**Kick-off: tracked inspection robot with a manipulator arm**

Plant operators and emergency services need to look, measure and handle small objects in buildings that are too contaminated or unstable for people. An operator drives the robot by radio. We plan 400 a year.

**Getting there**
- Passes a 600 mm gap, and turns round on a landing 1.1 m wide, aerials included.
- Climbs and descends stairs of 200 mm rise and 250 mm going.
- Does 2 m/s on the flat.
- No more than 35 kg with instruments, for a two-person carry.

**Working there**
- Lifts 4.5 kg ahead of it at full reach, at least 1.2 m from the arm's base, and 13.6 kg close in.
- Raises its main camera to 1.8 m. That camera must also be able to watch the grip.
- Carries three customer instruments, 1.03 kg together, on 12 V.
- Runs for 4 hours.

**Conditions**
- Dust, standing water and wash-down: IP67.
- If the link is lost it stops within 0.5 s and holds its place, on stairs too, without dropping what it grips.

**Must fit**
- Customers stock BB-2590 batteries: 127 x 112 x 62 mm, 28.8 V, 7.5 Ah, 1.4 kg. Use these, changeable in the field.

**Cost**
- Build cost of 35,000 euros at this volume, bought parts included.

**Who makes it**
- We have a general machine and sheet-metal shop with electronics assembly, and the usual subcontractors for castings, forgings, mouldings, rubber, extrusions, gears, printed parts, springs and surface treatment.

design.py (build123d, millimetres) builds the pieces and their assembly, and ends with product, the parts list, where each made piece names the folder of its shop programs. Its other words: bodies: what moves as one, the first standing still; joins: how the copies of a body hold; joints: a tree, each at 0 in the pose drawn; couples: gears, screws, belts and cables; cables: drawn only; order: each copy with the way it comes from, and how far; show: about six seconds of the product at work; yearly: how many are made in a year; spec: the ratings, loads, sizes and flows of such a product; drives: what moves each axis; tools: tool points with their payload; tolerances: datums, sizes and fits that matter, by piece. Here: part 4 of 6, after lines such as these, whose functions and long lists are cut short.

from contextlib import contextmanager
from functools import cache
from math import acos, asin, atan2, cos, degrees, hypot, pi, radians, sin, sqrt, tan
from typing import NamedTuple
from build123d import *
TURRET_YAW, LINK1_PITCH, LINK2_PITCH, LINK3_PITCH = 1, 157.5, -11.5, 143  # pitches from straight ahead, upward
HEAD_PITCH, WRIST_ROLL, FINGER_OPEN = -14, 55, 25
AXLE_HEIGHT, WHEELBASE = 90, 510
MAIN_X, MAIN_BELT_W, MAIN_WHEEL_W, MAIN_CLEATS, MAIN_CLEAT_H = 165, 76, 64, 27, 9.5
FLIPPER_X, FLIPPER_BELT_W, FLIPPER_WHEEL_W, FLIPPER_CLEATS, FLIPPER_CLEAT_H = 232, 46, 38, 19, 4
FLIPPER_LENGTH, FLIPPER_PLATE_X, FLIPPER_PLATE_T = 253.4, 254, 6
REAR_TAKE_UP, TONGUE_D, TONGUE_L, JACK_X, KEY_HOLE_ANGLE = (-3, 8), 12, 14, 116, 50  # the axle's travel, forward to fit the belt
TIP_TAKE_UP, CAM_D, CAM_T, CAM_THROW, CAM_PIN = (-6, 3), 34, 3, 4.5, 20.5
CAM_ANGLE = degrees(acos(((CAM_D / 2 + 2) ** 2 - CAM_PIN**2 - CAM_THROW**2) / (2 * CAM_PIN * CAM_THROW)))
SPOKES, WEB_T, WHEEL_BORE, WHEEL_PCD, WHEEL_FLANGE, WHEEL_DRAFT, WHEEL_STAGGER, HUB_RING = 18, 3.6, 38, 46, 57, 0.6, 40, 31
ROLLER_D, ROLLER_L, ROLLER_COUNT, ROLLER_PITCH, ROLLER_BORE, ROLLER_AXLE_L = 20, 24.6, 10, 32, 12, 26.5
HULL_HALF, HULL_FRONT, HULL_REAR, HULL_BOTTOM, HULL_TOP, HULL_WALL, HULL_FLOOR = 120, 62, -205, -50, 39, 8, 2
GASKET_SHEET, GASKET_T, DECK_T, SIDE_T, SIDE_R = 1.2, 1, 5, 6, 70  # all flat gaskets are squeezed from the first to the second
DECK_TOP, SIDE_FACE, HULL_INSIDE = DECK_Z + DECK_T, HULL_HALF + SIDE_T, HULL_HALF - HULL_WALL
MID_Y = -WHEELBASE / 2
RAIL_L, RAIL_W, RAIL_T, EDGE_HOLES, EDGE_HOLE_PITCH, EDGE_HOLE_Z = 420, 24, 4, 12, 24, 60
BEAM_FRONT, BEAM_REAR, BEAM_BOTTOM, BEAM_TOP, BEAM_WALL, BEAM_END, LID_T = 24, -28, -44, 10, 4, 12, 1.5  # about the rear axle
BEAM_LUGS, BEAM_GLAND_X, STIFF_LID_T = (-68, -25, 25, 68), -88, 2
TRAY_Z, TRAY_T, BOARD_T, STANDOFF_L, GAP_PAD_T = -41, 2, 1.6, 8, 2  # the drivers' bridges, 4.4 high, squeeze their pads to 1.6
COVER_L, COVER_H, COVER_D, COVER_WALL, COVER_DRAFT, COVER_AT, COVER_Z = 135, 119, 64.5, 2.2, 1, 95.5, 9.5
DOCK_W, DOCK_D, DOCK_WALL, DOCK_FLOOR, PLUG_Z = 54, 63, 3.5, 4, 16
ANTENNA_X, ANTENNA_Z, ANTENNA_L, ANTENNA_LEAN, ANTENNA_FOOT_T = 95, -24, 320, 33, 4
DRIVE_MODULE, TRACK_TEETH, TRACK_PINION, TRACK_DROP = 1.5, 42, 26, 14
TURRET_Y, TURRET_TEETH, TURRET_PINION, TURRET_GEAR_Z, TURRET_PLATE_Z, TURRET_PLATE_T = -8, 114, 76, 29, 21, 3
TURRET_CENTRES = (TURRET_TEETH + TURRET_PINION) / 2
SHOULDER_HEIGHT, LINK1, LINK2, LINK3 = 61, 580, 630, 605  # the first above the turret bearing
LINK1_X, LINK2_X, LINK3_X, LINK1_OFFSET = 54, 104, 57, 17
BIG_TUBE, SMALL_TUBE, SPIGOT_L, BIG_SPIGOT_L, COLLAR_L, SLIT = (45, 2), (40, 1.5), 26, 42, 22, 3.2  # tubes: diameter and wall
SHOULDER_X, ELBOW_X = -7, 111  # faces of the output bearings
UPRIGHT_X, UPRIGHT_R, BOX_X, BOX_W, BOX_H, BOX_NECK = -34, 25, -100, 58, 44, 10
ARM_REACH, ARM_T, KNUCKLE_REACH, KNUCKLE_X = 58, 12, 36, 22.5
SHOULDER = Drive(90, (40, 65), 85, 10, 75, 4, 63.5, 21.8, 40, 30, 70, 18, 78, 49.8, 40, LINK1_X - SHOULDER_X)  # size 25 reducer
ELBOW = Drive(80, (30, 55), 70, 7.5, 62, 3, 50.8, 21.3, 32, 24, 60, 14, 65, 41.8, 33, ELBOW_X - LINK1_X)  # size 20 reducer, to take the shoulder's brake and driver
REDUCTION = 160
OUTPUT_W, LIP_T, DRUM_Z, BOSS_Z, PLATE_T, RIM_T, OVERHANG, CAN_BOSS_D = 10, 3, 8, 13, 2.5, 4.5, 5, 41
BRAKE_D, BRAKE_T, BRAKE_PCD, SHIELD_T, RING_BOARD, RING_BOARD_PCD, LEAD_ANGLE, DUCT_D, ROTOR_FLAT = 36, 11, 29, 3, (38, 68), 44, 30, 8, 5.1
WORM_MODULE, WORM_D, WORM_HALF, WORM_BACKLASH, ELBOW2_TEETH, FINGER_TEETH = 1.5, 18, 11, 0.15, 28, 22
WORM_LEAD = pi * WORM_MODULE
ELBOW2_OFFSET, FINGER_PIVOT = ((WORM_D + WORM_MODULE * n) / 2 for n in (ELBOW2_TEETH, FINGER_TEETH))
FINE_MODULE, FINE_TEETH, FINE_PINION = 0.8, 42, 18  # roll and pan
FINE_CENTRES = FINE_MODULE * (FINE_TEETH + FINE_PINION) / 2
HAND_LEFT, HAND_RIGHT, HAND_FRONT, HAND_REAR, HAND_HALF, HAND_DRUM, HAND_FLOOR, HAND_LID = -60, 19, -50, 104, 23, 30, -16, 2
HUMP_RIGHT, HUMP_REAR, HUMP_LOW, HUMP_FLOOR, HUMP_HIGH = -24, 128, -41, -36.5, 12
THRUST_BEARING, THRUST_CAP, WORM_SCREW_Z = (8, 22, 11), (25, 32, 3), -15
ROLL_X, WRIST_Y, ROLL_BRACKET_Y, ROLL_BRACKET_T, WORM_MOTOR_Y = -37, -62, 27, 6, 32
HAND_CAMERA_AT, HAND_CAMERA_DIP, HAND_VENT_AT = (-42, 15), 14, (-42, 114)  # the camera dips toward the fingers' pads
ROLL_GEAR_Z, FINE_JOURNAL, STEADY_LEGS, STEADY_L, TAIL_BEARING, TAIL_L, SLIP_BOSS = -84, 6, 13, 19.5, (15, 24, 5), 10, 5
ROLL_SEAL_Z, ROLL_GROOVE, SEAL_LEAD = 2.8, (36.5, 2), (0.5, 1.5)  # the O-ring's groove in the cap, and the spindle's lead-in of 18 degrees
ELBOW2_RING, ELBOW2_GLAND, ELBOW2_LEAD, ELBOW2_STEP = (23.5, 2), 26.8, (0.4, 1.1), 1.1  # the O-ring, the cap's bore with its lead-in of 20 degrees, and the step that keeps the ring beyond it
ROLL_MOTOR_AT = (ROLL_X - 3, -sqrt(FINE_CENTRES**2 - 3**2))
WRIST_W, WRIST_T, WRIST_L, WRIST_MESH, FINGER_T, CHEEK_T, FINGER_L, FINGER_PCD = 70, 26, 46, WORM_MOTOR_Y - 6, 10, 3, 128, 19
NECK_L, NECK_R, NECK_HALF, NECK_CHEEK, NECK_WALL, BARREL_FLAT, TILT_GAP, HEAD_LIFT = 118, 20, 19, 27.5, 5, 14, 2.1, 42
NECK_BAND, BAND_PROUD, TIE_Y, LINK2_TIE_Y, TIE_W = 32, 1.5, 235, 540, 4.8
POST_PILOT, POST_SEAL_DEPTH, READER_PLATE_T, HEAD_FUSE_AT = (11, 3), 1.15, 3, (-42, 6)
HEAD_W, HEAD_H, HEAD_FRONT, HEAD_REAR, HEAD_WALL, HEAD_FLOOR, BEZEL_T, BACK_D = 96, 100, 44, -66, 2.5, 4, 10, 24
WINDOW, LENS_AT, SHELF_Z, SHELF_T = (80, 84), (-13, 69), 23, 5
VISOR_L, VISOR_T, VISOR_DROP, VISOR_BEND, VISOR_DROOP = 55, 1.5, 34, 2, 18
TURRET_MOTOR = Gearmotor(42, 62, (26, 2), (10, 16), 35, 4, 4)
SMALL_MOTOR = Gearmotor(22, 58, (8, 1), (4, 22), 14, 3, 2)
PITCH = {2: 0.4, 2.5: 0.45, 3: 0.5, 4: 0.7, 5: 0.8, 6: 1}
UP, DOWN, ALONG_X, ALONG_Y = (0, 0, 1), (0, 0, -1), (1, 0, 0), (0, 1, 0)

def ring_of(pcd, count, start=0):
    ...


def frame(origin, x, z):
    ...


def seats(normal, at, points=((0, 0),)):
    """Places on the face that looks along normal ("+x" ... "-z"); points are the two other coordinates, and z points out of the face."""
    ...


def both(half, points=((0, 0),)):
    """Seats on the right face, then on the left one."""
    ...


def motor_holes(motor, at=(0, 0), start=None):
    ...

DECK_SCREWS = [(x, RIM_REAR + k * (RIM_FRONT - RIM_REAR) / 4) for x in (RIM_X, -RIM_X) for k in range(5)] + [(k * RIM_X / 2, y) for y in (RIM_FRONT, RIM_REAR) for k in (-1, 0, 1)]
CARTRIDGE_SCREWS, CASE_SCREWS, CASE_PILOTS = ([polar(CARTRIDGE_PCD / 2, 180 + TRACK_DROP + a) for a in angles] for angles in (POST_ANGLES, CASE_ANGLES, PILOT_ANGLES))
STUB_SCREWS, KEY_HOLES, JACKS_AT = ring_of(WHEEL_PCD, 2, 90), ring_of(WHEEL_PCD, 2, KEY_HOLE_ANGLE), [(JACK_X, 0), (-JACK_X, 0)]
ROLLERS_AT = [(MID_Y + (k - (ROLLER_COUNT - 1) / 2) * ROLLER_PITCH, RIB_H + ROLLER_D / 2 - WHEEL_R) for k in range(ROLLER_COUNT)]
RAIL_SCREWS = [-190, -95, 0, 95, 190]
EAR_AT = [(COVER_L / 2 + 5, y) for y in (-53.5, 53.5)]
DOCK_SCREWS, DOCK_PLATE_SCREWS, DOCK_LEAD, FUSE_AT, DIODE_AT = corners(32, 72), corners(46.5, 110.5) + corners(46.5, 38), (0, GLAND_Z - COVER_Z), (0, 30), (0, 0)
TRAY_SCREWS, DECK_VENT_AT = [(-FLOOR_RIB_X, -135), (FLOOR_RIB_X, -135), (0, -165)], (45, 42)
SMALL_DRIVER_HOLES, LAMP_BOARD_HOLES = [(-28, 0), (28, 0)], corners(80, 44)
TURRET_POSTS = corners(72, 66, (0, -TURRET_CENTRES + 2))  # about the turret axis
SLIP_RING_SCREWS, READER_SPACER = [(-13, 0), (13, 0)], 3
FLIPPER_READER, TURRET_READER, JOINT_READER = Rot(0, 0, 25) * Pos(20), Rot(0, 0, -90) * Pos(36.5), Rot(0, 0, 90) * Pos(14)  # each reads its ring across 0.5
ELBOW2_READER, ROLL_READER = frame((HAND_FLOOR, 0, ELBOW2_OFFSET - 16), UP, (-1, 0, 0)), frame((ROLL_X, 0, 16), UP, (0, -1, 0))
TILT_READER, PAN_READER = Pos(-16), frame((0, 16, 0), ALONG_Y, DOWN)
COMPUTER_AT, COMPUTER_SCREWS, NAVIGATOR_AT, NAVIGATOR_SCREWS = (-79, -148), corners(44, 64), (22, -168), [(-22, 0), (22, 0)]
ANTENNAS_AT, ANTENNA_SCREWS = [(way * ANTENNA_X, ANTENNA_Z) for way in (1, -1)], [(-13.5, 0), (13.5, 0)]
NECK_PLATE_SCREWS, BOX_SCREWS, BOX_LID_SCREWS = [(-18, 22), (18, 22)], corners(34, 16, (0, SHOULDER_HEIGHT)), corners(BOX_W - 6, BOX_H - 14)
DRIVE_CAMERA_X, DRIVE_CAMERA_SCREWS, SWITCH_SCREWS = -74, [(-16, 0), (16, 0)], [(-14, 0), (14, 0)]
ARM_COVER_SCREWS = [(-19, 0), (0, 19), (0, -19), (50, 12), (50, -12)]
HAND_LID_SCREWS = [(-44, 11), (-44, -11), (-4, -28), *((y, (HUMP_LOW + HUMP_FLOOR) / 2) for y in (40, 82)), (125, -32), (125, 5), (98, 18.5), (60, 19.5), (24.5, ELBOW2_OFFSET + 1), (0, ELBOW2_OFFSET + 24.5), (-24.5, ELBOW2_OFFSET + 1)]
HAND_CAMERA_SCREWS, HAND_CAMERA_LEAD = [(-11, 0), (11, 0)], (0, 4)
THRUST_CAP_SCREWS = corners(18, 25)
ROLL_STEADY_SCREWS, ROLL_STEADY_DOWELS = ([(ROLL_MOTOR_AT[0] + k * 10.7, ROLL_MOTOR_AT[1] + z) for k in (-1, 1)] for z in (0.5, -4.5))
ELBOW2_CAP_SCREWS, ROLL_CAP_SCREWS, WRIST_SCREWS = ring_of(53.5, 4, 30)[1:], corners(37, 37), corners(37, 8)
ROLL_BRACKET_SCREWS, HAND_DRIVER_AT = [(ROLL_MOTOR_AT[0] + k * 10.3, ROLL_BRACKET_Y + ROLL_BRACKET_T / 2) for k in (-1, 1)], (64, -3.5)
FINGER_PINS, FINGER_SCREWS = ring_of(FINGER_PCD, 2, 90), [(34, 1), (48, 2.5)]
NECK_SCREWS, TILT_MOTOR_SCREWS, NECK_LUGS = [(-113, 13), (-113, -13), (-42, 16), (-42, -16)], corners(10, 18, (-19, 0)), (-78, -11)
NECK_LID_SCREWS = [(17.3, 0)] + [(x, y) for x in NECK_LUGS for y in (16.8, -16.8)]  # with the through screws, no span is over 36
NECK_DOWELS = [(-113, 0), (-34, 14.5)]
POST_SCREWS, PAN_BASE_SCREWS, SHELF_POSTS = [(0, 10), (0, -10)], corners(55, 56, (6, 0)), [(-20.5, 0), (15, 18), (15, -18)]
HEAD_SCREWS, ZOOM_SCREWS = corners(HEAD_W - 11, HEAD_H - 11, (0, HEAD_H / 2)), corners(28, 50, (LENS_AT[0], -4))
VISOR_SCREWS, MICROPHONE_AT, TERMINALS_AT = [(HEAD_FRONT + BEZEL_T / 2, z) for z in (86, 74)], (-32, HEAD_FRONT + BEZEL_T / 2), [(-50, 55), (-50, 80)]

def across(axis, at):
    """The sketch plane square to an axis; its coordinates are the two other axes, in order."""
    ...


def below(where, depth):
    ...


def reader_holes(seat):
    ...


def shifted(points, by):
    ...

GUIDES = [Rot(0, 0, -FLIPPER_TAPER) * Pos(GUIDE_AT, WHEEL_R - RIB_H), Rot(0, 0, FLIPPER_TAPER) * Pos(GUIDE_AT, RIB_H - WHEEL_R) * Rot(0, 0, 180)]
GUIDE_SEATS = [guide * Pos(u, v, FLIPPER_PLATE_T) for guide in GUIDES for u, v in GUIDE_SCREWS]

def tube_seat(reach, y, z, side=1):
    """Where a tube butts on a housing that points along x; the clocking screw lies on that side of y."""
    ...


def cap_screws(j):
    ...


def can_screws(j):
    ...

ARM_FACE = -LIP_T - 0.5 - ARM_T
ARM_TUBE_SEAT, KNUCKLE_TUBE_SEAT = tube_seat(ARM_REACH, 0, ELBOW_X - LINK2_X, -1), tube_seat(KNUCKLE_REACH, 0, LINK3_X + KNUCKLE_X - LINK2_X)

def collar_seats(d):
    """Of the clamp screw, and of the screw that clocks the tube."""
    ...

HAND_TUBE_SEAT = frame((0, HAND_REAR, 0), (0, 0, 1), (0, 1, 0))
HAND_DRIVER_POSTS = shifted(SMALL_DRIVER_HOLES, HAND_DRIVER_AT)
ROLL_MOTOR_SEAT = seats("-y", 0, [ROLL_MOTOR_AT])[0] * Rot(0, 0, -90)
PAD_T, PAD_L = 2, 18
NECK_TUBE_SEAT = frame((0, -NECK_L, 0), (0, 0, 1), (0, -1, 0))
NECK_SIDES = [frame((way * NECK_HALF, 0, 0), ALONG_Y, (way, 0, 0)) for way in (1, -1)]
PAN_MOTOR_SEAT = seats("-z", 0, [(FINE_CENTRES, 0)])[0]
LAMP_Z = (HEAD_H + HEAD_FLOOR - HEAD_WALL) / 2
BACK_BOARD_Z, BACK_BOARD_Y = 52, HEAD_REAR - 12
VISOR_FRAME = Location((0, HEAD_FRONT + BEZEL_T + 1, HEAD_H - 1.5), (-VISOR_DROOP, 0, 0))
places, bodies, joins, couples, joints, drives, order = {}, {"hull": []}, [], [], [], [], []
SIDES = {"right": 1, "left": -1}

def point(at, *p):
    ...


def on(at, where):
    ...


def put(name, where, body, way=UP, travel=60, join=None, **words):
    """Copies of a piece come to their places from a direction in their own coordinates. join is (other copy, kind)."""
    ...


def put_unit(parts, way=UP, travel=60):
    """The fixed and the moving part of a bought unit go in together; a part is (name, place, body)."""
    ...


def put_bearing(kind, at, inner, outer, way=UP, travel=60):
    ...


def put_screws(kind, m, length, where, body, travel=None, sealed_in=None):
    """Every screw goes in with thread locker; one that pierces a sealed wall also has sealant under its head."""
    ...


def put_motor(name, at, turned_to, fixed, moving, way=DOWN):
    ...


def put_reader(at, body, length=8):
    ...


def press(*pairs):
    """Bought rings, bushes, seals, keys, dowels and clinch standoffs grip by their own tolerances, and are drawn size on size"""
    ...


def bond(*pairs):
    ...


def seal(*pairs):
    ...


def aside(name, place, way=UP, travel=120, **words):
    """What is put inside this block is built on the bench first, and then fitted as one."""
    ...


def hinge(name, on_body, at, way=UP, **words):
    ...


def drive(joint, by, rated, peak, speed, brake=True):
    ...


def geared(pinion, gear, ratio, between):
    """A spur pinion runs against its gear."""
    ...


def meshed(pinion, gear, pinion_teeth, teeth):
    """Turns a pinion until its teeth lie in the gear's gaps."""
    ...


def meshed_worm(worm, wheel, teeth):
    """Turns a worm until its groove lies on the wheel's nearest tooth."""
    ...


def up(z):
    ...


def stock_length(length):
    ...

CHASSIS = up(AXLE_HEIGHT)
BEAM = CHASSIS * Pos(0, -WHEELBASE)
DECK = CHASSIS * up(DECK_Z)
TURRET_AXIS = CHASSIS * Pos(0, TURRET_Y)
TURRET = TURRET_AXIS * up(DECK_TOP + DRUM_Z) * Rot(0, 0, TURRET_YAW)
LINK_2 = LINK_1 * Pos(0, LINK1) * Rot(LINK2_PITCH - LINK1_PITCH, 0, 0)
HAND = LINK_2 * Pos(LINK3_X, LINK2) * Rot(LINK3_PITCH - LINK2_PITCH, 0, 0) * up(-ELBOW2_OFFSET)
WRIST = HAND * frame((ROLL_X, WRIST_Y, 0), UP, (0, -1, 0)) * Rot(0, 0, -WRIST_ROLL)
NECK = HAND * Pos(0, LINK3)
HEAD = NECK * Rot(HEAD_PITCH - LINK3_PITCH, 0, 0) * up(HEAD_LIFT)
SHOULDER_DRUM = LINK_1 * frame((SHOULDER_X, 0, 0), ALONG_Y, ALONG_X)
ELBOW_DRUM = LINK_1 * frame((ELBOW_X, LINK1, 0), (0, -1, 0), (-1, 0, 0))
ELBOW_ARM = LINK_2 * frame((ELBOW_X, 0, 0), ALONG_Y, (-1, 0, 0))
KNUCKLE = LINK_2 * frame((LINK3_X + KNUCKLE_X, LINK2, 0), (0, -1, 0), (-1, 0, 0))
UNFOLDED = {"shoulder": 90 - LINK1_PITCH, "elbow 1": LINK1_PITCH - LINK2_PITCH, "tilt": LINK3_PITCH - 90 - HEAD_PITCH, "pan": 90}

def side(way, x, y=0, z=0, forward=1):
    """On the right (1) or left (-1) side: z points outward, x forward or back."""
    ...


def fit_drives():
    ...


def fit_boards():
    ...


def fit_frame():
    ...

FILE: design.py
def fit_antennas():
    for foot in on(BEAM, seats("-y", BEAM_REAR, ANTENNAS_AT)):
        seal((put("Antenna", foot, "hull", travel=12), "Rear beam-1"))
        put_screws("Button", 3, 8, on(foot, seats("+z", ANTENNA_FOOT_T, ANTENNA_SCREWS)), "hull")


def fit_dock(name, way):
    dock = side(way, SIDE_FACE, MID_Y, COVER_Z, way)
    body = put("Battery dock", dock, "hull")
    seal((body, f"Side plate {name}-1"))
    put_screws("Cap", 4, 10, on(dock, seats("+z", DOCK_FLOOR, DOCK_SCREWS)), "hull", sealed_in=body)
    put("Grommet", dock * Pos(*DOCK_LEAD, -SIDE_T), "hull", travel=15, join=(body, "press"))
    put("Pack plug", on(dock, both(DOCK_W / 2, [(0, PLUG_Z)])), "hull", travel=12)
    put("Pack fuse", dock * Pos(*FUSE_AT, DOCK_FLOOR), "hull")
    put("Pack diode", dock * Pos(*DIODE_AT, DOCK_FLOOR), "hull")
    put_screws("Cap", 3, 8, on(dock, seats("+z", DOCK_FLOOR + 5, [FUSE_AT, DIODE_AT])), "hull", 30)
    put("Dock gasket", dock * up(DOCK_D), "hull")
    put("Dock plate", dock * up(DOCK_D + GASKET_T), "hull")
    put_screws("Button", 3, 8, on(dock, seats("+z", DOCK_D + GASKET_T + STIFF_LID_T, DOCK_PLATE_SCREWS)), "hull")


def fit_batteries(name, way):
    """The packs go in last, and come out past the belts."""
    for end, forward in (("front", 1), ("rear", -1)):
        bay = side(way, SIDE_FACE, MID_Y + forward * COVER_AT, COVER_Z, forward)
        with aside(f"{name} {end} pack", bay, path=[[0, forward * 6.5, 0], [way * 160, 0, 0]]):
            put("Battery cover", bay, "hull")
            put("Battery", bay, "hull", DOWN, 70)
        put("Washer M4", on(bay, seats("+z", COVER_WALL, EAR_AT)), "hull", travel=10)
        put_screws("Button", 4, 8, on(bay, seats("+z", COVER_WALL + 0.8, EAR_AT)), "hull")


def fit_wheel(name, at, body):
    wheel = put(name, at, body)
    put("Wheel washer", at * up(WEB_T / 2), body)
    put_screws("Cap", 4, 12, on(at, seats("+z", WEB_T / 2 + 2, ring_of(WHEEL_PCD, 4))), body)
    return wheel


def fit_front_hub(name, way, inner_bearing):
    """Goes in while the hull is open, so that its key can be seen into the gear."""
    track, front = f"{name} track", side(way, MAIN_X)
    cartridge = side(way, SIDE_FACE) * Rot(0, 0, way * (180 + TRACK_DROP))
    with aside(f"{name} front hub", front, travel=180):
        shell = put("Hub cartridge", cartridge, "hull")
        put("O-ring 51.6x1.5", cartridge * up(-10), "hull", in_place="opened")
        put("Hub seal", cartridge * up(15.5), "hull", join=(shell, "press"))
        with aside(f"{name} sleeved hub", front):
            hub = put("Front hub", front, track)
            put("Seal sleeve", front * up(-25), track, DOWN, join=(hub, "glue"))
        inner, outer = put_bearing("6807", cartridge * up(7), track, "hull", DOWN)
        put("Circlip 35", front * up(-33.5), track, in_place="opened")
        put("Key 5x12", front * Pos(12, 0, -61), track, ALONG_X, 10, (hub, "press"))
        put("O-ring 20x1.5", front * up(-8), track, travel=25)
        put("Bush 20x15", front * up(-7), track, join=(hub, "press"))
    press((outer, shell), (inner, hub))
    bond((inner_bearing, hub))  # a sliding seat, with a medium-strength retaining compound in the ring, so that no press force passes the balls
    seal((shell, f"Side plate {name}-1"))
    put_screws("Sunk", 4, 30, on(CHASSIS, seats("+x" if way > 0 else "-x", way * (SIDE_FACE + 5), CARTRIDGE_SCREWS)), "hull", sealed_in=shell)


def put_belt(name, at, body):
    cord = put(f"{name} cord", at, body, in_place="wound")
    return put(name, at, body, join=(cord, "overmould"), in_place="wound")


def fit_running_gear(name, way):
    track, idler, tip = f"{name} track", f"{name} idler", f"{name} tip"
    front, rear, axle = side(way, MAIN_X), side(way, MAIN_X, -WHEELBASE), side(way, SIDE_FACE, -WHEELBASE)
    rail = CHASSIS * frame((way * (HULL_HALF + SIDE_T / 2), MID_Y, SIDE_R), (0, -way, 0), UP)
    put("Track rail", rail, "hull")
    put_screws("Sunk", 3, 10, on(rail, seats("+z", RAIL_T, [(u, 0) for u in RAIL_SCREWS])), "hull")
    pins = [side(way, SIDE_FACE, y, z) for y, z in ROLLERS_AT]
    for k, pin in enumerate(pins, 1):
        put("Roller", pin * up(0.2), f"{name} roller {k}")
        hinge(f"{name} roller {k}", "hull", pin * up(ROLLER_L / 2))
    put("Roller axle", pins, "hull", travel=35)
    put_screws("Cap", 5, 35, below(pins, -ROLLER_AXLE_L), "hull")
    put("Thin nut M5", [pin * up(-SIDE_T) * Rot(180, 0, 0) for pin in pins], "hull", travel=8)
    fit_dock(name, way)
    stub = put("Rear axle", axle, "hull")
    put_screws("Cap", 5, 10, on(axle, seats("+z", 5, STUB_SCREWS)), "hull")
    keyed = rear * Rot(0, 0, 90 - KEY_HOLE_ANGLE)
    with aside(f"{name} idler", rear):
        idler_hub = put("Rear hub", keyed, idler)
        rings = [put_bearing("6903", rear * up(z), "hull", idler, start) for z, start in ((-27, DOWN), (-7, UP))]
        idler_wheel = fit_wheel("Main wheel", keyed, idler)
    put("Circlip 17", axle * up(39), "hull", in_place="opened")
    press(*[(ring, seat) for pair in rings for ring, seat in zip(pair, (stub, idler_hub))])
    sprocket = put("Main wheel", front, track, travel=140)
    belt = put_belt("Main belt", rear, "hull")
    put_screws("Cap", 4, 35, on(BEAM, seats("-y", BEAM_REAR, [(way * JACK_X, 0)])), "hull")
    outer_hub = front * up(WEB_T / 2)
    with aside(f"{name} flipper hub", front):
        carrier = put("Flipper hub", outer_hub, track)
        put("Flanged bush", outer_hub * up(FLIPPER_X - MAIN_X - WEB_T + 16), track, join=(carrier, "press"))
    put_screws("Cap", 4, 16, on(outer_hub, seats("+z", 4, ring_of(WHEEL_PCD, 4))), track, 90)
    flipper_wheel = fit_wheel("Flipper wheel", side(way, FLIPPER_X) * Rot(0, 0, WHEEL_STAGGER), track)
    plate, nose = side(way, FLIPPER_PLATE_X), side(way, FLIPPER_X, FLIPPER_LENGTH)
    cam = plate * Pos(FLIPPER_LENGTH, 0, FLIPPER_PLATE_T)
    with aside(f"{name} flipper", plate):
        arm = put("Flipper plate", plate, "flippers")
        put("Flipper guide", on(plate, GUIDES), "flippers", DOWN)
        put_screws("Sunk", 4, 16, on(plate, GUIDE_SEATS), "flippers")
        put("Lock nut M4", [plate * seat * up(-FLIPPER_PLATE_T - 5) * Rot(180, 0, 0) for seat in GUIDE_SEATS], "flippers", travel=10)
        put("Dowel 4x8", cam * Pos(-CAM_PIN, 0, CAM_T - 8), "flippers", travel=12, join=(arm, "press"))
        tip_wheel = put("Tip wheel", nose, tip, DOWN)
        put("Tip axle", plate * Pos(FLIPPER_LENGTH), "flippers", DOWN)
        put("Tip cam", cam * Rot(0, 0, way * CAM_ANGLE), "flippers")
        put_screws("Button", 6, 20, [cam * up(CAM_T)], "flippers")
    put("Spring pin", plate * frame((-14, 0, FLIPPER_PLATE_T + 2), ALONG_Y, ALONG_X), "flippers", travel=30, join=("Flipper shaft-1", "press"))
    flipper_belt = put_belt("Flipper belt", side(way, FLIPPER_X), "flippers")
    fit_batteries(name, way)
    hinge(idler, "hull", rear * up(-13.5), (0, 0, -way))
    hinge(tip, "flippers", nose, (0, 0, -way))
    couples.append({"follows": idler, "drive": track, "between": [idler_wheel, sprocket], "belt": belt})
    couples.append({"follows": tip, "drive": track, "between": [tip_wheel, flipper_wheel], "belt": flipper_belt})


def fit_output_bearing(j, cap, kind, at, inner, outer):
    """Cap, seal and crossed roller bearing, slid over an output boss. Gives the inner ring and the cap."""
    with aside(f"{inner} and {outer} bearing", at):
        holder = put(cap, at, outer)
        put(f"Joint seal {j.bearing[0] + 6}", at * up(-LIP_T - 0.3), outer, DOWN, join=(holder, "press"))
        rings = put_bearing(kind, at, inner, outer)
    press((rings[1], holder))
    return rings[0], holder


def put_dowels(j, output, body, boss_of):
    put(f"Dowel {j.screw}x{8 + 2 * j.screw}", on(output, seats("+z", OUTPUT_W - 7, j.dowels)), body, travel=20, join=(boss_of, "press"))


def fit_turret():
    joint = TURRET_AXIS * up(DECK_TOP + DRUM_Z) * Rot(180, 0, 0)
    gear, plate = TURRET_AXIS * up(TURRET_GEAR_Z) * Rot(0, 0, TURRET_YAW), TURRET_AXIS * up(TURRET_PLATE_Z)
    motor, ring = plate * Pos(0, -TURRET_CENTRES), plate * up(TURRET_PLATE_T)
    shaft = meshed(motor, gear, TURRET_PINION, TURRET_TEETH)
    put("Deck gasket", CHASSIS * up(HULL_TOP), "hull")
    with aside("deck", DECK):
        deck = put("Deck", DECK, "hull")
        put("Computer", DECK * Pos(*COMPUTER_AT) * Rot(180, 0, 0), "hull")
        put_screws("Sunk", 3, 10, on(DECK, seats("+z", DECK_T, shifted(COMPUTER_SCREWS, COMPUTER_AT))), "hull", sealed_in=deck)
        seal((put("Navigator", DECK * Pos(*NAVIGATOR_AT, DECK_T), "hull"), deck))
        put_screws("Sunk", 3, 10, on(DECK, seats("-z", 0, shifted(NAVIGATOR_SCREWS, NAVIGATOR_AT))), "hull")
        put("Vent plug", DECK * Pos(*DECK_VENT_AT, DECK_T), "hull", travel=12)
        put("Hexagon standoff", on(ring, seats("+z", 0, TURRET_POSTS)), "hull", DOWN)
        put_screws("Sunk", 3, 12, on(DECK, seats("+z", DECK_T, shifted(TURRET_POSTS, (0, TURRET_Y)))), "hull", sealed_in=deck)
        with aside("turret", TURRET):
            turret = put("Turret", TURRET, "turret")
            shoulder = fit_shoulder(turret)
            inner, foot = fit_output_bearing(SHOULDER, "Large bearing cap", "40x65", joint, "turret", "hull")
        press((inner, turret))
        seal((foot, deck))
        put_screws("Sunk", 4, 12, on(joint, seats("+z", DRUM_Z + DECK_T, ring_of(SHOULDER.pcd, 12))), "hull")
        put_dowels(SHOULDER, TURRET * seats("-z", 0)[0], "turret", turret)
        large = put("Turret gear", gear, "turret", DOWN)
        put_screws("Cap", 4, 16, on(gear, seats("-z", 4.5, ring_of(SHOULDER.boss_pcd, 8, 22.5))), "turret")
        put("Encoder ring 66", gear * up(2.5), "turret", DOWN, join=(large, "glue"))
        with aside("turret drive", plate, DOWN):
            put("Turret plate", plate, "hull")
            unit = put_motor("Turret", motor, shaft, "hull", "turret pinion")
            put_screws("Button", 4, 8, on(motor, seats("+z", TURRET_PLATE_T, motor_holes(TURRET_MOTOR))), "hull")
            small = put("Turret pinion", shaft * up(TURRET_GEAR_Z - TURRET_PLATE_Z), "turret pinion", join=(unit[1], "glue"))
            rotor = put_unit([("Turret slip ring", ring, "hull"), ("Turret slip rotor", ring * up(22.6), "turret")])[1]
            put_screws("Button", 3, 5, on(ring, seats("+z", 2, SLIP_RING_SCREWS)), "hull", 40)
            put("Reader spacer", reader_holes(ring * TURRET_READER), "hull", travel=12)
            put_reader(ring * TURRET_READER * up(READER_SPACER), "hull", 10)
        bond((rotor, turret))
        put_screws("Button", 3, 8, on(plate, seats("-z", 0, TURRET_POSTS)), "hull")
    put_screws("Button", 3, 12, on(DECK, seats("+z", DECK_T, DECK_SCREWS)), "hull")
    cover = TURRET * frame((UPRIGHT_X - LID_T, 0, 0), ALONG_Y, ALONG_X)
    box = TURRET * up(SHOULDER_HEIGHT)
    lid = box * frame((BOX_X - GASKET_T, 0, 0), ALONG_Y, ALONG_X)
    sheet = put("Turret cover", cover, "turret", DOWN)
    put_screws("Button", 3, 6, on(cover, seats("-z", 0, NECK_PLATE_SCREWS)), "turret")
    housing = put("Turret box", box, "turret", (-1, 0, 0))
    put_screws("Cap", 3, 22, on(TURRET, seats("-x", UPRIGHT_X - LID_T - BOX_NECK - 3, BOX_SCREWS)), "turret", 80)
    camera = box * seats("+y", BOX_W / 2, [(DRIVE_CAMERA_X, 0)])[0]
    put("Camera grommet", camera * up(-6), "turret", travel=10, join=(housing, "press"))
    seal((sheet, turret), (housing, sheet), (put("Drive camera", camera, "turret"), housing))
    put_screws("Cap", 3, 10, on(camera, seats("+z", 5, DRIVE_CAMERA_SCREWS)), "turret", 25)
    put("Turret box gasket", lid * up(LID_T), "turret", DOWN)
    with aside("turret box lid", lid, DOWN):
        sheet = put("Turret box lid", lid, "turret")
        put("Video switch", lid * up(LID_T), "turret")
        put_screws("Button", 3, 6, on(lid, seats("-z", 0, SWITCH_SCREWS)), "turret", sealed_in=sheet)
    put_screws("Button", 3, 6, on(lid, seats("-z", 0, BOX_LID_SCREWS)), "turret")
    hinge("turret", "hull", joint * up(OUTPUT_W / 2), DOWN)
    hinge("turret pinion", "hull", motor)
    geared("turret pinion", "turret", TURRET_TEETH / TURRET_PINION, [small, large])
    drive("turret", unit, 21, 32, 30)
    return shoulder


def fit_strain_wave(name, j, at, output, boss_of, output_body, cap, kind, duct_name):
    """Builds a joint of link 1 on its output boss, from the bearing to the end cap. Gives the drum, and the motor's two parts."""
    rotor, link = f"{name.lower()} rotor", "shoulder"
    inner, holder = fit_output_bearing(j, cap, kind, at, output_body, link)
    press((inner, boss_of))
    put_dowels(j, output, output_body, boss_of)
    put(f"{name} clamp disc", output, output_body)
    housing = put(f"{name} drum", at, link)
    seal((housing, holder))
    cup = put(f"{name} flexspline", output, output_body, travel=90)
    put_screws("Cap", j.screw, 16, on(output, seats("+z", BOSS_Z + j.screw + 1, ring_of(j.boss_pcd, 8, 22.5))), output_body, 90)
    put(f"{name} circular spline", at, link, travel=70)
    with aside(rotor, at):
        shaft = put(f"{name} rotor shaft", at, rotor)
        magnets = put(f"{name} rotor", at * up(j.stack_z), rotor, join=(shaft, "glue"))
        upper = put_bearing("6701", at * up(j.stack_top + 1), rotor, link)
        lower = put_bearing("6701", at * up(j.spline_top + 2), rotor, link, DOWN)
        plate = put(f"{name} bearing plate", at, link, DOWN)
        plug = put(f"{name} wave generator", at, rotor, DOWN, join=(shaft, "glue"))
    put_screws("Cap", j.screw, stock_length(j.rim_top), on(at, seats("+z", j.rim_top, ring_of(j.pcd, 12))), link, 100)
    with aside(f"{name.lower()} stator", at):
        can = put(f"{name} motor can", at, link)
        coils = put(f"{name} stator", at, link, DOWN, join=(can, "glue"))
    press((lower[0], shaft), (upper[0], shaft), (lower[1], plate))
    bond((upper[1], can))  # both bearings are pressed on the shaft on the bench; the can slides over the upper one, with a medium-strength retaining compound
    top, brake, shield = (at * up(z) for z in (j.can_end, j.brake_z, j.shield_top))
    put_screws("Cap" if j is SHOULDER else "Button", 2.5, stock_length(j.can_end - j.spline_top), on(top, seats("+z", 0, can_screws(j))), link, 55)
    magnet, disc = put_unit([("Brake magnet", brake, link), ("Brake disc", brake, rotor)])
    bond((disc, shaft))
    put("Brake shield", shield * up(-SHIELD_T), link)
    put_screws("Cap", 2.5, 18, on(shield, seats("+z", 0, ring_of(BRAKE_PCD, 3, 30))), link, 25)
    put("Board spacer", on(top, seats("+z", 0, ring_of(RING_BOARD_PCD, 3, 90))), link)
    put("Joint driver", top * up(2), link)
    put_screws("Button", 2.5, 6, on(top, seats("+z", 2 + BOARD_T, ring_of(RING_BOARD_PCD, 3, 90))), link, 25)
    duct = put(duct_name, output, output_body, travel=110, join=(boss_of, "glue"))
    put("Encoder ring 8", output * up(j.duct_end - 2), output_body, UP, 12, (duct, "glue"))
    put_reader(shield * JOINT_READER, link, 6)
    with aside(f"{name.lower()} cap", at):
        end_cap = put(f"{name} cap", at, link)
        put(f"O-ring {j.spline - 2.4:.1f}x1.5", at * up(j.drum_end - 2.5), link, in_place="opened")
    put_screws("Sunk", 3, 25, on(at, seats("+z", j.cap_end, cap_screws(j))), link, sealed_in=end_cap)
    return housing, [coils, magnets], [plug, cup]


def fit_collar(name, seat, d, body, tube):
    collar_ring = put(name, seat, body, DOWN, 30, (tube, "clamp"))
    return collar_ring, [seat * where[0] for where in collar_seats(d)]


def fit_tube(name, collar_name, size, ends, body, stub):
    """Slides a tube with its two collars over the first spigot, wet with sealant. Gives what closes the collars once the far end is on."""
    with aside(name.lower(), ends[0], travel=BIG_SPIGOT_L + 14):
        tube = put(name, ends[0], body)
        screws = [fit_collar(collar_name, seat, size[0], body, tube)[1] for seat in ends]

    def close(far_stub):
        joins.extend([tube, s, "clamp"] for s in (stub, far_stub))
        put_screws("Button", 4, 10, [clock for clamp, clock in screws], body)
        put_screws("Cap", 4, 14, [clamp for clamp, clock in screws], body)
    return close


def fit_shoulder(turret):
    output = TURRET * seats("+x", SHOULDER_X, [(0, SHOULDER_HEIGHT)])[0]
    shoulder, motor, reducer = fit_strain_wave("Shoulder", SHOULDER, SHOULDER_DRUM, output, turret, "turret", "Large bearing cap", "40x65", "Long cable duct")
    hinge("shoulder", "turret", SHOULDER_DRUM * up(OUTPUT_W / 2), range=[-38 - LINK1_PITCH, 182 - LINK1_PITCH])  # the last 7 degrees need an empty bay
    hinge("shoulder rotor", "shoulder", SHOULDER_DRUM * up(SHOULDER.stack_top + 3))
    couples.append({"follows": "shoulder rotor", "drive": "shoulder", "ratio": REDUCTION, "between": reducer, "unit": True})
    drive("shoulder", motor, 135, 220, 20)  # 1.25 N m x 160 x 0.7; the peak is the 6.1 A at which its driver limits the current, and the brake holds 240
    return shoulder


def fit_link_1(shoulder):
    ends = [at * tube_seat(j.reach, LINK1_OFFSET, j.tube_z) for at, j in ((SHOULDER_DRUM, SHOULDER), (ELBOW_DRUM, ELBOW))]
    close = fit_tube("Link 1 tube", "Large collar", BIG_TUBE, ends, "shoulder", shoulder)
    with aside("elbow 1", ends[0], travel=BIG_SPIGOT_L + 14):
        arm = put("Elbow arm", ELBOW_ARM, "elbow 1")
        elbow, motor, reducer = fit_strain_wave("Elbow", ELBOW, ELBOW_DRUM, ELBOW_ARM, arm, "elbow 1", "Elbow bearing cap", "30x55", "Cable duct")
        put("Elbow arm gasket", ELBOW_ARM * up(ARM_FACE - GASKET_T), "elbow 1", DOWN)
        put("Elbow arm cover", ELBOW_ARM * up(ARM_FACE - GASKET_T - LID_T), "elbow 1", DOWN)
        put_screws("Button", 3, 6, on(ELBOW_ARM, seats("-z", ARM_FACE - GASKET_T - LID_T, ARM_COVER_SCREWS)), "elbow 1")
    close(elbow)
    hinge("elbow 1", "shoulder", ELBOW_DRUM * up(OUTPUT_W / 2), DOWN, range=[-1, 339])
    hinge("elbow rotor", "shoulder", ELBOW_DRUM * up(ELBOW.stack_top + 3), DOWN)
    couples.append({"follows": "elbow rotor", "drive": "elbow 1", "ratio": -REDUCTION, "between": reducer, "unit": True})
    drive("elbow 1", motor, 64, 120, 30)  # the reducer's limits; 0.65 N m x 160 x 0.7 gives 73, and the driver's limit of 4.1 A gives 119
    return arm


def fit_worm(mount, wheel, teeth, fixed, moving, name, holder, kind, lip=None):
    """Gearmotor, bearing and worm, on a holder's wall that is 6 thick and has the motor's face at z = 0."""
    worm_at = meshed_worm(mount * up(WORM_MOTOR_Y), wheel, teeth)
    unit = put_motor("Worm", mount, worm_at * up(-WORM_MOTOR_Y), fixed, moving)
    put_screws("Cap", 2, 8, on(mount, seats("+z", 3.6, motor_holes(SMALL_MOTOR))), fixed, 30)
    rings = put_bearing(kind, mount * up(6), moving, fixed)
    if lip:
        put(lip, mount * up(11.4), fixed, join=(holder, "press"))
    worm = put(name, worm_at, moving, join=(unit[1], "glue"))
    put_screws("Set", 3, 4, on(worm_at, seats("+x", 5.5, [(0, WORM_SCREW_Z)])), moving)
    press((rings[0], worm), (rings[1], holder))
    return unit, worm


def fit_fine_drive(mount, thickness, gear, fixed, moving):
    """A gearmotor behind a wall, with its pinion in front of it."""
    shaft = meshed(mount, gear, FINE_PINION, FINE_TEETH)
    unit = put_motor("Fine", mount, shaft, fixed, moving)
    put_screws("Cap", 2, 8 if thickness > 5 else 6, on(mount, seats("+z", thickness - 2.4, motor_holes(SMALL_MOTOR))), fixed, 30)
    pinion = put("Fine pinion", shaft * up(thickness + 0.5), moving, join=(unit[1], "glue"))
    put_screws("Set", 3, 4, on(shaft, seats("+x", 5.5, [(0, thickness + 3)])), moving)
    hinge(moving, fixed, mount)
    return unit, pinion


def fit_finger(name, way):
    at = WRIST * frame((way * FINGER_PIVOT, 0, WRIST_MESH), UP, (0, way, 0)) * Rot(0, 0, FINGER_OPEN)
    half = FINGER_T / 2 + CHEEK_T
    with aside(name, WRIST, (way, 0, 0), 60):
        wheel = put("Finger wheel", finger_wheel(way), name)
        pins = put("Dowel 3x16", on(at, seats("+z", -half, FINGER_PINS)), name, join=(wheel, "press"))
        put("Finger cheek", at * up(-half), name, DOWN)
        finger = put("Finger", at, name)
        put("Finger cheek", at * up(FINGER_T / 2), name)
        put_screws("Button", 3, 22, on(at, seats("+z", half, FINGER_SCREWS)), name)
        put("Lock nut M3", on(at, seats("-z", -half, FINGER_SCREWS)), name)
        put("Finger pad", at * frame((FINGER_L - PAD_L / 2, PAD_T + 0.1 - FINGER_PIVOT, 0), ALONG_X, (0, -1, 0)), name, join=(finger, "glue"))
    put("Dowel 6x26", at * up(-WRIST_T / 2), "wrist", travel=30, join=("Wrist-1", "press"))
    return at, wheel


def finger_wheel(way):
    return WRIST * frame((way * FINGER_PIVOT, 0, WRIST_MESH), UP, (0, way, 0)) * Rot(0, 0, FINGER_OPEN) * Rot(0, 90 - 90 * way, 0) * Rot(0, 0, -90 / FINGER_TEETH)

def fit_gripper(housing):
    cap, gear = HAND * seats("-y", HAND_FRONT, [(ROLL_X, 0)])[0], WRIST * up(ROLL_GEAR_Z)
    bracket = HAND * Pos(0, ROLL_BRACKET_Y)
    with aside("roll drive", HAND, (-1, 0, 0)):
        holder = put("Roll bracket", bracket, "elbow 2")
        tail = put_bearing("6802", bracket * seats("-y", TAIL_BEARING[2], [(ROLL_X, 0)])[0], "wrist", "elbow 2", UP, 20)
        unit, small = fit_fine_drive(bracket * ROLL_MOTOR_SEAT * up(-ROLL_BRACKET_T), ROLL_BRACKET_T, gear, "elbow 2", "roll pinion")
        put("Dowel 2.5x8", on(bracket, seats("-y", 4, ROLL_STEADY_DOWELS)), "elbow 2", travel=12, join=(holder, "press"))
        with aside("roll steady", bracket, (0, -1, 0)):
            steady = put("Roll steady", bracket, "elbow 2")
            put("Bush 6x6", on(bracket, seats("-y", -STEADY_LEGS, [ROLL_MOTOR_AT])), "elbow 2", DOWN, 20, (steady, "press"))
        put_screws("Cap", 2.5, 25, on(bracket, seats("-y", -STEADY_L, ROLL_STEADY_SCREWS)), "elbow 2")
        put_reader(bracket * ROLL_READER, "elbow 2")
        ring = bracket * seats("-y", ROLL_BRACKET_T + 20, [(ROLL_X, 0)])[0]
        body, rotor = put_unit([("Small slip ring", ring, "elbow 2"), ("Small slip rotor", ring * up(14.1), "wrist")], DOWN)
    put_screws("Sunk", 2.5, 8, on(HAND, seats("-z", HUMP_LOW, ROLL_BRACKET_SCREWS)), "elbow 2", sealed_in=housing)
    with aside("roll spindle", WRIST):
        spindle = put("Roll spindle", WRIST, "wrist")
        with aside("roll cap", WRIST, DOWN):
            seal((put("Roll cap", cap, "elbow 2"), housing))
            put("O-ring 34x1.5", cap * up(ROLL_SEAL_Z), "elbow 2", in_place="opened")  # folded into the bore, it opens in its groove
        inner, outer = put_bearing("30x41", WRIST * up(-17), "wrist", "elbow 2", DOWN, 80)
        put("Spiral ring 30", WRIST * up(-18.5), "wrist", in_place="opened")
        grip, worm = fit_worm(WRIST * up(-6), finger_wheel(1), FINGER_TEETH, "wrist", "grip worm", "Worm", spindle, "71800", "Worm seal")  # the outer ring's back faces the motor: it takes the 1.6 kN of fingers that open against something
        large = put("Roll gear", gear, "wrist", DOWN, join=(spindle, "press"))
        put("Encoder ring 15", gear * up(-3), "wrist", DOWN, 12, (large, "glue"))
    put_screws("Sunk", 3, 10, on(cap, seats("+z", 5, ROLL_CAP_SCREWS)), "elbow 2")
    with aside("wrist", WRIST):
        wrist = put("Wrist", WRIST, "wrist")
        tip = put_unit([("Thrust washer", WRIST * up(WRIST_MESH + 13), "grip worm"), ("Thrust race", WRIST * up(WRIST_MESH + 14.6), "wrist")], DOWN)  # takes the grip's 1.6 kN
    put_screws("Cap", 3, 8, on(WRIST, seats("+z", 3, WRIST_SCREWS)), "wrist", 50)
    bond((body, holder), (rotor, large))
    bond((tail[0], large))  # a sliding seat, with a medium-strength retaining compound in the ring, so that no press force passes the balls
    press((inner, spindle), (outer, housing), (tail[1], holder), (tip[0], worm), (tip[1], wrist))
    hinge("wrist", "elbow 2", WRIST * up(-14.5))
    hinge("grip worm", "wrist", WRIST * up(2.5))
    geared("roll pinion", "wrist", FINE_TEETH / FINE_PINION, [small, large])
    drive("wrist", unit, 4.5, 7, 60, brake=False)  # the peak is the 0.43 A at which its bridge limits the current
    for name, way in (("left finger", -1), ("right finger", 1)):
        at, wheel = fit_finger(name, way)
        hinge(name, "wrist", at, range=[-FINGER_OPEN, 90 - FINGER_OPEN])
        couples.append({"follows": "grip worm", "drive": name, "ratio": -FINGER_TEETH, "between": [worm, wheel]} if way < 0 else
                       {"follows": name, "drive": "grip worm", "ratio": -1 / FINGER_TEETH, "between": [wheel, worm]})
    drive("left finger", grip, 16, 27, 40)  # 1.7 N m x 22 x 0.43, for both fingers together; the peak is 113 N at the pads


def fit_hand(arm):
    ends = [ELBOW_ARM * ARM_TUBE_SEAT, KNUCKLE * KNUCKLE_TUBE_SEAT]
    close = fit_tube("Link 2 tube", "Small collar", SMALL_TUBE, ends, "elbow 1", arm)
    cap, wheel_at = HAND * frame((HAND_RIGHT, 0, ELBOW2_OFFSET), ALONG_Y, ALONG_X), KNUCKLE * up(KNUCKLE_X)
    flange, lid = HAND * frame((0, WORM_MOTOR_Y, 0), ALONG_X, (0, -1, 0)), HAND * frame((HAND_LEFT - GASKET_T - HAND_LID, 0, 0), ALONG_Y, ALONG_X)
    nose = HAND * seats("-y", -HAND_DRUM)[0]
    with aside("hand", ends[0], travel=BIG_SPIGOT_L + 14):
        housing = put("Hand housing", HAND, "elbow 2")
        tip = put_bearing("30/8", nose * up(-THRUST_BEARING[2]), "elbow worm", "elbow 2", UP, 30)  # takes the worm's 1 kN both ways
        inner = put_bearing("6802", KNUCKLE * up(30.5), "elbow 1", "elbow 2", DOWN)
        with aside("knuckle", KNUCKLE, DOWN):
            knuckle = put("Elbow knuckle", KNUCKLE, "elbow 1")
            put("O-ring 23.5x2", KNUCKLE * up(ELBOW2_STEP + 1.2), "elbow 1")
            with aside("elbow 2 cap", KNUCKLE):
                holder = put("Elbow 2 cap", cap, "elbow 2")
                outer = put_bearing("6804", KNUCKLE * up(3.5), "elbow 1", "elbow 2")
            put("Key 4x14", KNUCKLE * Pos(6.5, 0, 20.5), "elbow 1", ALONG_X, 10, (knuckle, "press"))
            wheel = put("Elbow worm wheel", wheel_at, "elbow 1", join=(knuckle, "glue"))
        put_screws("Sunk", 2.5, 8, on(cap, seats("+z", 3, ELBOW2_CAP_SCREWS)), "elbow 2")
        put("Encoder ring 15", KNUCKLE * up(39.5), "elbow 1", UP, 12, (knuckle, "glue"))
        put_reader(HAND * ELBOW2_READER, "elbow 2")
        with aside("elbow 2 drive", flange, DOWN, 160, lead=WORM_LEAD, at=point(flange)):
            seat = put("Worm flange", flange, "elbow 2")
            unit, worm = fit_worm(flange, wheel_at, ELBOW2_TEETH, "elbow 2", "elbow worm", "Elbow worm", seat, "6800")
        put("Lock nut M6", nose, "elbow worm", travel=12)
        seal((put("Thrust cap", nose, "elbow 2", travel=14), housing))
        put_screws("Button", 3, 10, on(nose, seats("+z", THRUST_CAP[2], THRUST_CAP_SCREWS)), "elbow 2")
        put_screws("Button", 3, 10, on(HAND, seats("+x", HAND_RIGHT, [(WORM_MOTOR_Y - 3, 0)])), "elbow 2", sealed_in=housing)
        seal((holder, housing))
        put("Hand grommet", HAND * seats("-x", HAND_FLOOR + 4, [(HAND_REAR - 9, 0)])[0], "elbow 2", join=(housing, "press"))
        press((tip[0], worm), (tip[1], housing), (inner[0], knuckle), (inner[1], housing), (outer[0], knuckle), (outer[1], holder))
        hinge("elbow 2", "elbow 1", KNUCKLE * up(7), DOWN, range=[-324, 16], after=UNFOLDED)
        hinge("elbow worm", "elbow 2", flange * up(8.5))
        couples.append({"follows": "elbow worm", "drive": "elbow 2", "ratio": -ELBOW2_TEETH, "between": [worm, wheel]})
        drive("elbow 2", unit, 18, 21, 30)  # 1.7 N m x 28 x 0.43 gives 20; the peak is the 1.22 A at which its bridge limits the current
        fit_gripper(housing)
        camera = HAND * seats("-z", HUMP_LOW, [HAND_CAMERA_AT])[0]
        put("Lead grommet", on(HAND, seats("-z", HUMP_FLOOR, shifted([HAND_CAMERA_LEAD], HAND_CAMERA_AT))), "elbow 2", travel=10, join=(housing, "press"))
        seal((put("Hand camera", camera, "elbow 2", travel=12), housing))
        put_screws("Cap", 2.5, 8, on(camera, seats("+z", 3, HAND_CAMERA_SCREWS)), "elbow 2", 25, housing)
        put("Vent plug", on(HAND, seats("+z", HUMP_HIGH, [HAND_VENT_AT])), "elbow 2", travel=12)
        put("Hand gasket", lid * up(HAND_LID), "elbow 2", DOWN)
        with aside("hand lid", lid, DOWN):
            plate = put("Hand lid", lid, "elbow 2")
            put("Standoff M3x6", on(lid, seats("+z", 0, HAND_DRIVER_POSTS)), "elbow 2", DOWN, 12, (plate, "press"))
            put("Small driver", lid * Pos(*HAND_DRIVER_AT, 6), "elbow 2")
            put_screws("Button", 3, 5, on(lid, seats("+z", 6 + BOARD_T, HAND_DRIVER_POSTS)), "elbow 2")
        put_screws("Button", 2.5, 6, on(lid, seats("-z", 0, HAND_LID_SCREWS)), "elbow 2")
    close(knuckle)
    put("Tube tie", LINK_2 * frame((LINK2_X, LINK2_TIE_Y, 0), UP, ALONG_Y), "elbow 1", join=("Link 2 tube-1", "tie"), in_place="tied")
    return housing


def fit_pan():
    shelf, gear = HEAD * up(SHELF_Z), HEAD * up(10)
    put("O-ring 11x1.5", HEAD * up(BARREL_FLAT - HEAD_LIFT - POST_SEAL_DEPTH / 2), "tilt")
    post = put("Pan post", HEAD, "tilt")
    put_screws("Cap", 3, 30, on(HEAD, seats("-z", -HEAD_LIFT - 9, POST_SCREWS)), "tilt", 45)
    put("O-ring 22.4x2.65", HEAD * up(-7.7), "tilt")
    with aside("pan base", HEAD):
        base = put("Pan base", HEAD, "pan")
        rings = [put_bearing("6704", HEAD * up(z), "tilt", "pan", way) for z, way in ((-6, DOWN), (6, UP))]
        put("Bush 6x6", HEAD * Pos(FINE_CENTRES, 0, 4), "pan", travel=12, join=(base, "press"))
    press(*[(ring, seat) for pair in rings for ring, seat in zip(pair, (post, base))])
    large = put("Pan gear", gear, "tilt", join=(post, "press"))
    put("Encoder ring 15", HEAD * up(19.5), "tilt", UP, 12, (post, "glue"))
    body, rotor = put_unit([("Small slip ring", HEAD * up(-2), "tilt"), ("Small slip rotor", HEAD * up(12.1), "pan")])
    put("Shelf spacer", on(HEAD, seats("+z", 3, SHELF_POSTS)), "pan")
    with aside("pan drive", HEAD):
        plate = put("Pan shelf", shelf, "pan")
        unit, small = fit_fine_drive(shelf * PAN_MOTOR_SEAT * up(-SHELF_T), SHELF_T, gear, "pan", "pan pinion")
        put_reader(shelf * PAN_READER, "pan")
    put_screws("Cap", 3, 30, on(shelf, seats("+z", SHELF_T, SHELF_POSTS)), "pan")
    bond((body, post), (rotor, plate))
    hinge("pan", "tilt", HEAD * up(2))
    geared("pan pinion", "pan", -FINE_TEETH / FINE_PINION, [small, large])
    drive("pan", unit, 4.5, 7, 60, brake=False)  # the peak is the 0.43 A at which its bridge limits the current


def fit_head():
    front = HEAD_FRONT + BEZEL_T
    back = HEAD * Pos(0, -GASKET_T)
    facing = lambda y, z: HEAD * frame((0, y, z), (-1, 0, 0), ALONG_Y)
    with aside("head", HEAD):
        shell = put("Head shell", HEAD, "pan")
        for name, seat in zip(("Red terminal", "Black terminal"), on(HEAD, seats("-x", -HEAD_W / 2, TERMINALS_AT))):
            seal((put(name, seat, "pan", travel=14), shell))
            inside = seat * up(-HEAD_WALL) * Rot(180, 0, 0)
            put("Insulating washer", inside, "pan", travel=12)
            put("Thin nut M4", inside * up(2), "pan", travel=12)
        put("Zoom camera", HEAD, "pan", ALONG_Y, 110)
        put_screws("Sunk", 3, 8, on(HEAD, seats("+z", HEAD_H, ZOOM_SCREWS)), "pan", sealed_in=shell)
        with aside("bezel", HEAD, ALONG_Y):
            bezel = put("Bezel", HEAD, "pan")
            put("Window", facing(front - 3, LAMP_Z), "pan", join=(bezel, "glue"))
            lamps = facing(HEAD_FRONT - BOARD_T, LAMP_Z)
            put("Lamp board", lamps, "pan", DOWN)
            put_screws("Button", 2.5, 5, on(lamps, seats("-z", 0, LAMP_BOARD_HOLES)), "pan")
        put_screws("Cap", 3, 12, on(HEAD, seats("+y", front - 4, HEAD_SCREWS)), "pan", 20)
        put("Head gasket", HEAD * across("y", HEAD_REAR).location, "pan")
        with aside("head back", HEAD, (0, -1, 0)):
            put("Head back", back, "pan")
            board = facing(BACK_BOARD_Y - GASKET_T, BACK_BOARD_Z)
            put("Small driver", board, "pan")
            put("Tapping screw", on(board, seats("+z", BOARD_T, SMALL_DRIVER_HOLES)), "pan", travel=15)
        put_screws("Cap", 3, 10, on(back, seats("-y", HEAD_REAR - 4, HEAD_SCREWS)), "pan", 35)
        put("Visor", HEAD * VISOR_FRAME, "pan", ALONG_Y)
        put_screws("Button", 3, 5, on(HEAD, both(HEAD_W / 2 + VISOR_T, VISOR_SCREWS)), "pan")
        put("Microphone grommet", HEAD * Pos(*MICROPHONE_AT, HEAD_H - 12), "pan", travel=15, join=(bezel, "press"))
        put("Microphone", on(HEAD, seats("+z", HEAD_H, [MICROPHONE_AT])), "pan", travel=10)
    put_screws("Sunk", 3, 8, on(HEAD, seats("-z", -3, PAN_BASE_SCREWS)), "pan")
    seal((bezel, shell), (shell, "Pan base-1"))


def fit_neck(housing):
    ends = [HAND * HAND_TUBE_SEAT, NECK * NECK_TUBE_SEAT]
    close = fit_tube("Link 3 tube", "Small collar", SMALL_TUBE, ends, "elbow 2", housing)
    right, left = on(NECK, NECK_SIDES)
    barrel_at = HEAD * frame((0, 0, -HEAD_LIFT), UP, ALONG_X)
    with aside("neck", ends[0], travel=BIG_SPIGOT_L + 14):
        barrel = put("Tilt barrel", barrel_at, "tilt")
        for way in (1, -1):
            put("O-ring 22x2.5", barrel_at * up(way * (NECK_HALF - TILT_GAP / 2)), "tilt", (0, 0, way), 20)
        fit_pan()
        fit_head()
        with aside("tilt drive", left):
            cheek = put("Neck cheek", left, "elbow 2")
            unit = put_unit([("Tilt motor", left * up(NECK_WALL), "elbow 2"), ("Tilt motor shaft", barrel_at * up(-NECK_HALF - NECK_WALL) * Rot(0, 180, 0), "tilt")])
            put_screws("Sunk", 3, 10, on(left, seats("-z", 0, TILT_MOTOR_SCREWS)), "elbow 2", sealed_in=cheek)
            press(*zip(put_bearing("6702", left, "tilt", "elbow 2", DOWN), (barrel, cheek)))
        put_screws("Set", 4, 10, on(barrel_at, seats("-x", -12.5, [(0, -13)])), "tilt", 25, barrel)
        with aside("neck block", NECK, ALONG_X):
            block_copy = put("Neck block", NECK, "elbow 2")
            put("Dowel 3x8", on(right, seats("+z", -4, NECK_DOWELS)) + on(left, seats("+z", -4, NECK_DOWELS)), "elbow 2", travel=12, join=(block_copy, "press"))
        with aside("right cheek", right):
            cheek = put("Neck cheek", right, "elbow 2")
            put("Reader plate", right * up(NECK_WALL), "elbow 2")
            put_screws("Sunk", 3, 8, on(right, seats("-z", 0, TILT_MOTOR_SCREWS)), "elbow 2", sealed_in=cheek)
            put_reader(right * up(NECK_WALL + READER_PLATE_T) * TILT_READER, "elbow 2", 6)
            put("Head fuse", right * Pos(*HEAD_FUSE_AT, NECK_WALL), "elbow 2", join=(cheek, "glue"))
            press(*zip(put_bearing("6702", right, "tilt", "elbow 2", DOWN), (barrel, cheek)))
        put("Encoder ring 15", right * up(NECK_WALL + READER_PLATE_T + 1), "tilt", UP, 25, (barrel, "glue"))
        for at in (right, left):
            put("Neck gasket", at * up(NECK_CHEEK), "elbow 2")
            put("Neck lid", at * up(NECK_CHEEK + GASKET_T), "elbow 2")
            put_screws("Button", 3, 35, on(at, seats("+z", NECK_CHEEK + GASKET_T + STIFF_LID_T, NECK_SCREWS)), "elbow 2")
            put_screws("Button", 2.5, 8, on(at, seats("+z", NECK_CHEEK + GASKET_T + STIFF_LID_T, NECK_LID_SCREWS)), "elbow 2")
    close(block_copy)
    put("Tube tie", HAND * frame((0, TIE_Y, 0), UP, ALONG_Y), "elbow 2", join=("Link 3 tube-1", "tie"), in_place="tied")
    seal(("Neck cheek-1", block_copy), ("Neck cheek-2", block_copy))
    hinge("tilt", "elbow 2", barrel_at, range=[UNFOLDED["tilt"] - 115, UNFOLDED["tilt"] + 105])
    drive("tilt", unit, 3, 5, 60)  # the peak is the 0.56 A at which its bridge limits the current


put("Hull", CHASSIS, "hull")
inner_bearings = fit_drives()
fit_boards()
fit_frame()
for side_name, side_way in SIDES.items():
    fit_front_hub(side_name, side_way, inner_bearings[side_name])
shoulder_housing = fit_turret()
for side_name, side_way in SIDES.items():
    fit_running_gear(side_name, side_way)
fit_antennas()
fit_neck(fit_hand(fit_link_1(shoulder_housing)))


def made(material, finish, **words):
    return {"material": material, "finish": finish, **words}


def bought(name, finish="steel", material="steel", **words):
    return {"bought": name, "finish": finish, "material": material, **words}


def tapped(points, m, start, end):
    return [{"male": False, "d": m, "pitch": PITCH[m], "from": [*p, start], "to": [*p, end]} for p in points]


def stud(d, pitch, depth, start=0):
    return [{"male": True, "d": d, "pitch": pitch, "from": [0, 0, -start], "to": [0, 0, -depth]}]


def gearmotor(name, rating, motor, grams):
    return {f"{name} motor": bought(rating, "black paint", grams=grams, threads=tapped(motor_holes(motor), motor.screw, 0, -2.5 * motor.screw)),
            f"{name} motor shaft": bought(rating)}


def bearing(kind, name):
    return {f"Bearing {kind} {ring}": bought(name) for ring in ("inner", "outer")}


def strain_wave(name, size, grams, motor, motor_grams):
    reducer = f"strain wave reducer, high-torque cup component set {size}, {REDUCTION} to 1"
    return {**{f"{name} {part}": bought(reducer, grams=g) for part, g in zip(("circular spline", "flexspline", "wave generator"), grams)},
            f"{name} stator": bought(motor, "copper", grams=motor_grams[0]), f"{name} rotor": bought(motor, grams=motor_grams[1])}


ALLOY, STRONG_ALLOY, SHEET, EXTRUDED = "aluminium 6061-T6", "aluminium 7075-T6", "aluminium 5052-H32", "aluminium 6063-T6"
STEEL, STAINLESS, HARD_STAINLESS, BRONZE, ACETAL = "alloy steel 42CrMo4", "stainless steel 303", "stainless steel 420", "phosphor bronze", "acetal (POM)"
GREEN, DARK_GREEN, GREY, BLACK, BARE = "#2f8a35 paint", "#1f5a2c paint", "#85827a anodised aluminium", "#1c1c1e anodised aluminium", "aluminium"
MADE = {
    "Hull": made(ALLOY, GREY), "Deck": made(ALLOY, GREY),
    **{f"{cover} gasket": made("rubber EPDM", "black rubber") for cover in ("Deck", "Rear beam", "Dock", "Turret box", "Elbow arm", "Hand", "Neck", "Head")},
    "Side plate right": made(ALLOY, DARK_GREEN), "Side plate left": made(ALLOY, DARK_GREEN), "Track rail": made(ACETAL, "black plastic"),
    "Bay floor": made(SHEET, BARE), "Rear beam": made(ALLOY, DARK_GREEN), "Rear beam lid": made(SHEET, BLACK), "Board tray": made(SHEET, BARE),
    "Power board": made("FR4", "green"), "Hull driver": made("FR4", "green"), "Joint driver": made("FR4", "green"), "Small driver": made("FR4", "green"), "Lamp board": made("FR4", "black"),
    "Battery cover": made("PA6", "#2f8a35 plastic"), "Battery dock": made(ALLOY, BLACK), "Dock plate": made(SHEET, BARE),
    "Main wheel": made("PA6", "black plastic"), "Flipper wheel": made("PA6", "black plastic"), "Main belt": made("rubber NR", "black rubber"), "Flipper belt": made("rubber NR", "black rubber"),
    "Wheel washer": made(SHEET, BLACK), "Roller": made(ACETAL, "light grey plastic"), "Rear axle": made(STRONG_ALLOY, BLACK), "Rear hub": made(ALLOY, BLACK),
    "Roller axle": made(STRONG_ALLOY, BLACK), "Seal sleeve": made(HARD_STAINLESS, "stainless steel"), "Tip cam": made(SHEET, BLACK),
    "Front hub": made(STRONG_ALLOY, BLACK), "Flipper hub": made(STRONG_ALLOY, BLACK), "Hub cartridge": made(ALLOY, BLACK), "Drive case": made(ALLOY, BARE),
    "Track gear": made(STEEL, "steel"), "Track pinion": made(STEEL, "steel"), "Flipper shaft": made(STRONG_ALLOY, BLACK), "Clutch hub": made(STRONG_ALLOY, BLACK),
    "Flipper gear": made(STEEL, "steel"), "Flipper pinion": made(STEEL, "steel"), "Flipper bracket": made(ALLOY, BARE), "Flipper plate": made(STRONG_ALLOY, "#3c3c40 anodised aluminium"),
    "Flipper steady": made(ALLOY, BARE), "Clutch plate": made("stainless steel 304", "stainless steel"), "Brake shield": made("stainless steel 430", "stainless steel"),
    "Flipper guide": made(ACETAL, "#77777c plastic"), "Tip wheel": made(ACETAL, "black plastic"), "Tip axle": made(STAINLESS, "stainless steel"),
    "Turret": made(STRONG_ALLOY, GREY), "Turret cover": made(SHEET, GREY), "Turret box": made(ALLOY, GREY), "Turret box lid": made(SHEET, GREY),
    "Turret gear": made(STRONG_ALLOY, BARE), "Turret pinion": made(STEEL, "steel"), "Turret plate": made(SHEET, BARE),
    "Large bearing cap": made(ALLOY, GREY), "Elbow bearing cap": made(ALLOY, GREY), **{duct: made("stainless steel 304", "stainless steel") for duct in ("Cable duct", "Long cable duct")},
    **{f"{joint} {part}": made(material, finish) for joint in ("Shoulder", "Elbow") for part, material, finish in (
        ("drum", ALLOY, GREY), ("cap", ALLOY, GREY), ("clamp disc", STRONG_ALLOY, BARE), ("bearing plate", ALLOY, BARE), ("motor can", ALLOY, BARE), ("rotor shaft", STAINLESS, "stainless steel"))},
    "Elbow arm": made(STRONG_ALLOY, GREY), "Elbow arm cover": made(SHEET, GREY), "Elbow knuckle": made(STRONG_ALLOY, GREY),
    "Link 1 tube": made(ALLOY, GREEN), "Link 2 tube": made(ALLOY, GREEN), "Link 3 tube": made(ALLOY, GREEN), "Large collar": made(ALLOY, BLACK), "Small collar": made(ALLOY, BLACK),
    "Hand housing": made(ALLOY, GREY), "Hand lid": made(SHEET, GREY), "Worm": made(HARD_STAINLESS, "stainless steel"), "Worm flange": made(ALLOY, BARE), "Elbow worm wheel": made(BRONZE, "bronze"),
    "Elbow worm": made(STEEL, "steel"), "Thrust cap": made(ALLOY, GREY), "Roll steady": made(ALLOY, BARE), "Reader plate": made(SHEET, BARE),
    "Elbow 2 cap": made(ALLOY, GREY), "Roll cap": made(ALLOY, GREY), "Roll spindle": made(STRONG_ALLOY, BLACK), "Roll gear": made(STEEL, "steel"), "Fine pinion": made(STEEL, "steel"),
    "Roll bracket": made(ALLOY, BARE), "Wrist": made(ALLOY, BLACK), "Finger wheel": made(BRONZE, "bronze"), "Finger cheek": made(ALLOY, BLACK), "Finger": made(STRONG_ALLOY, BLACK),
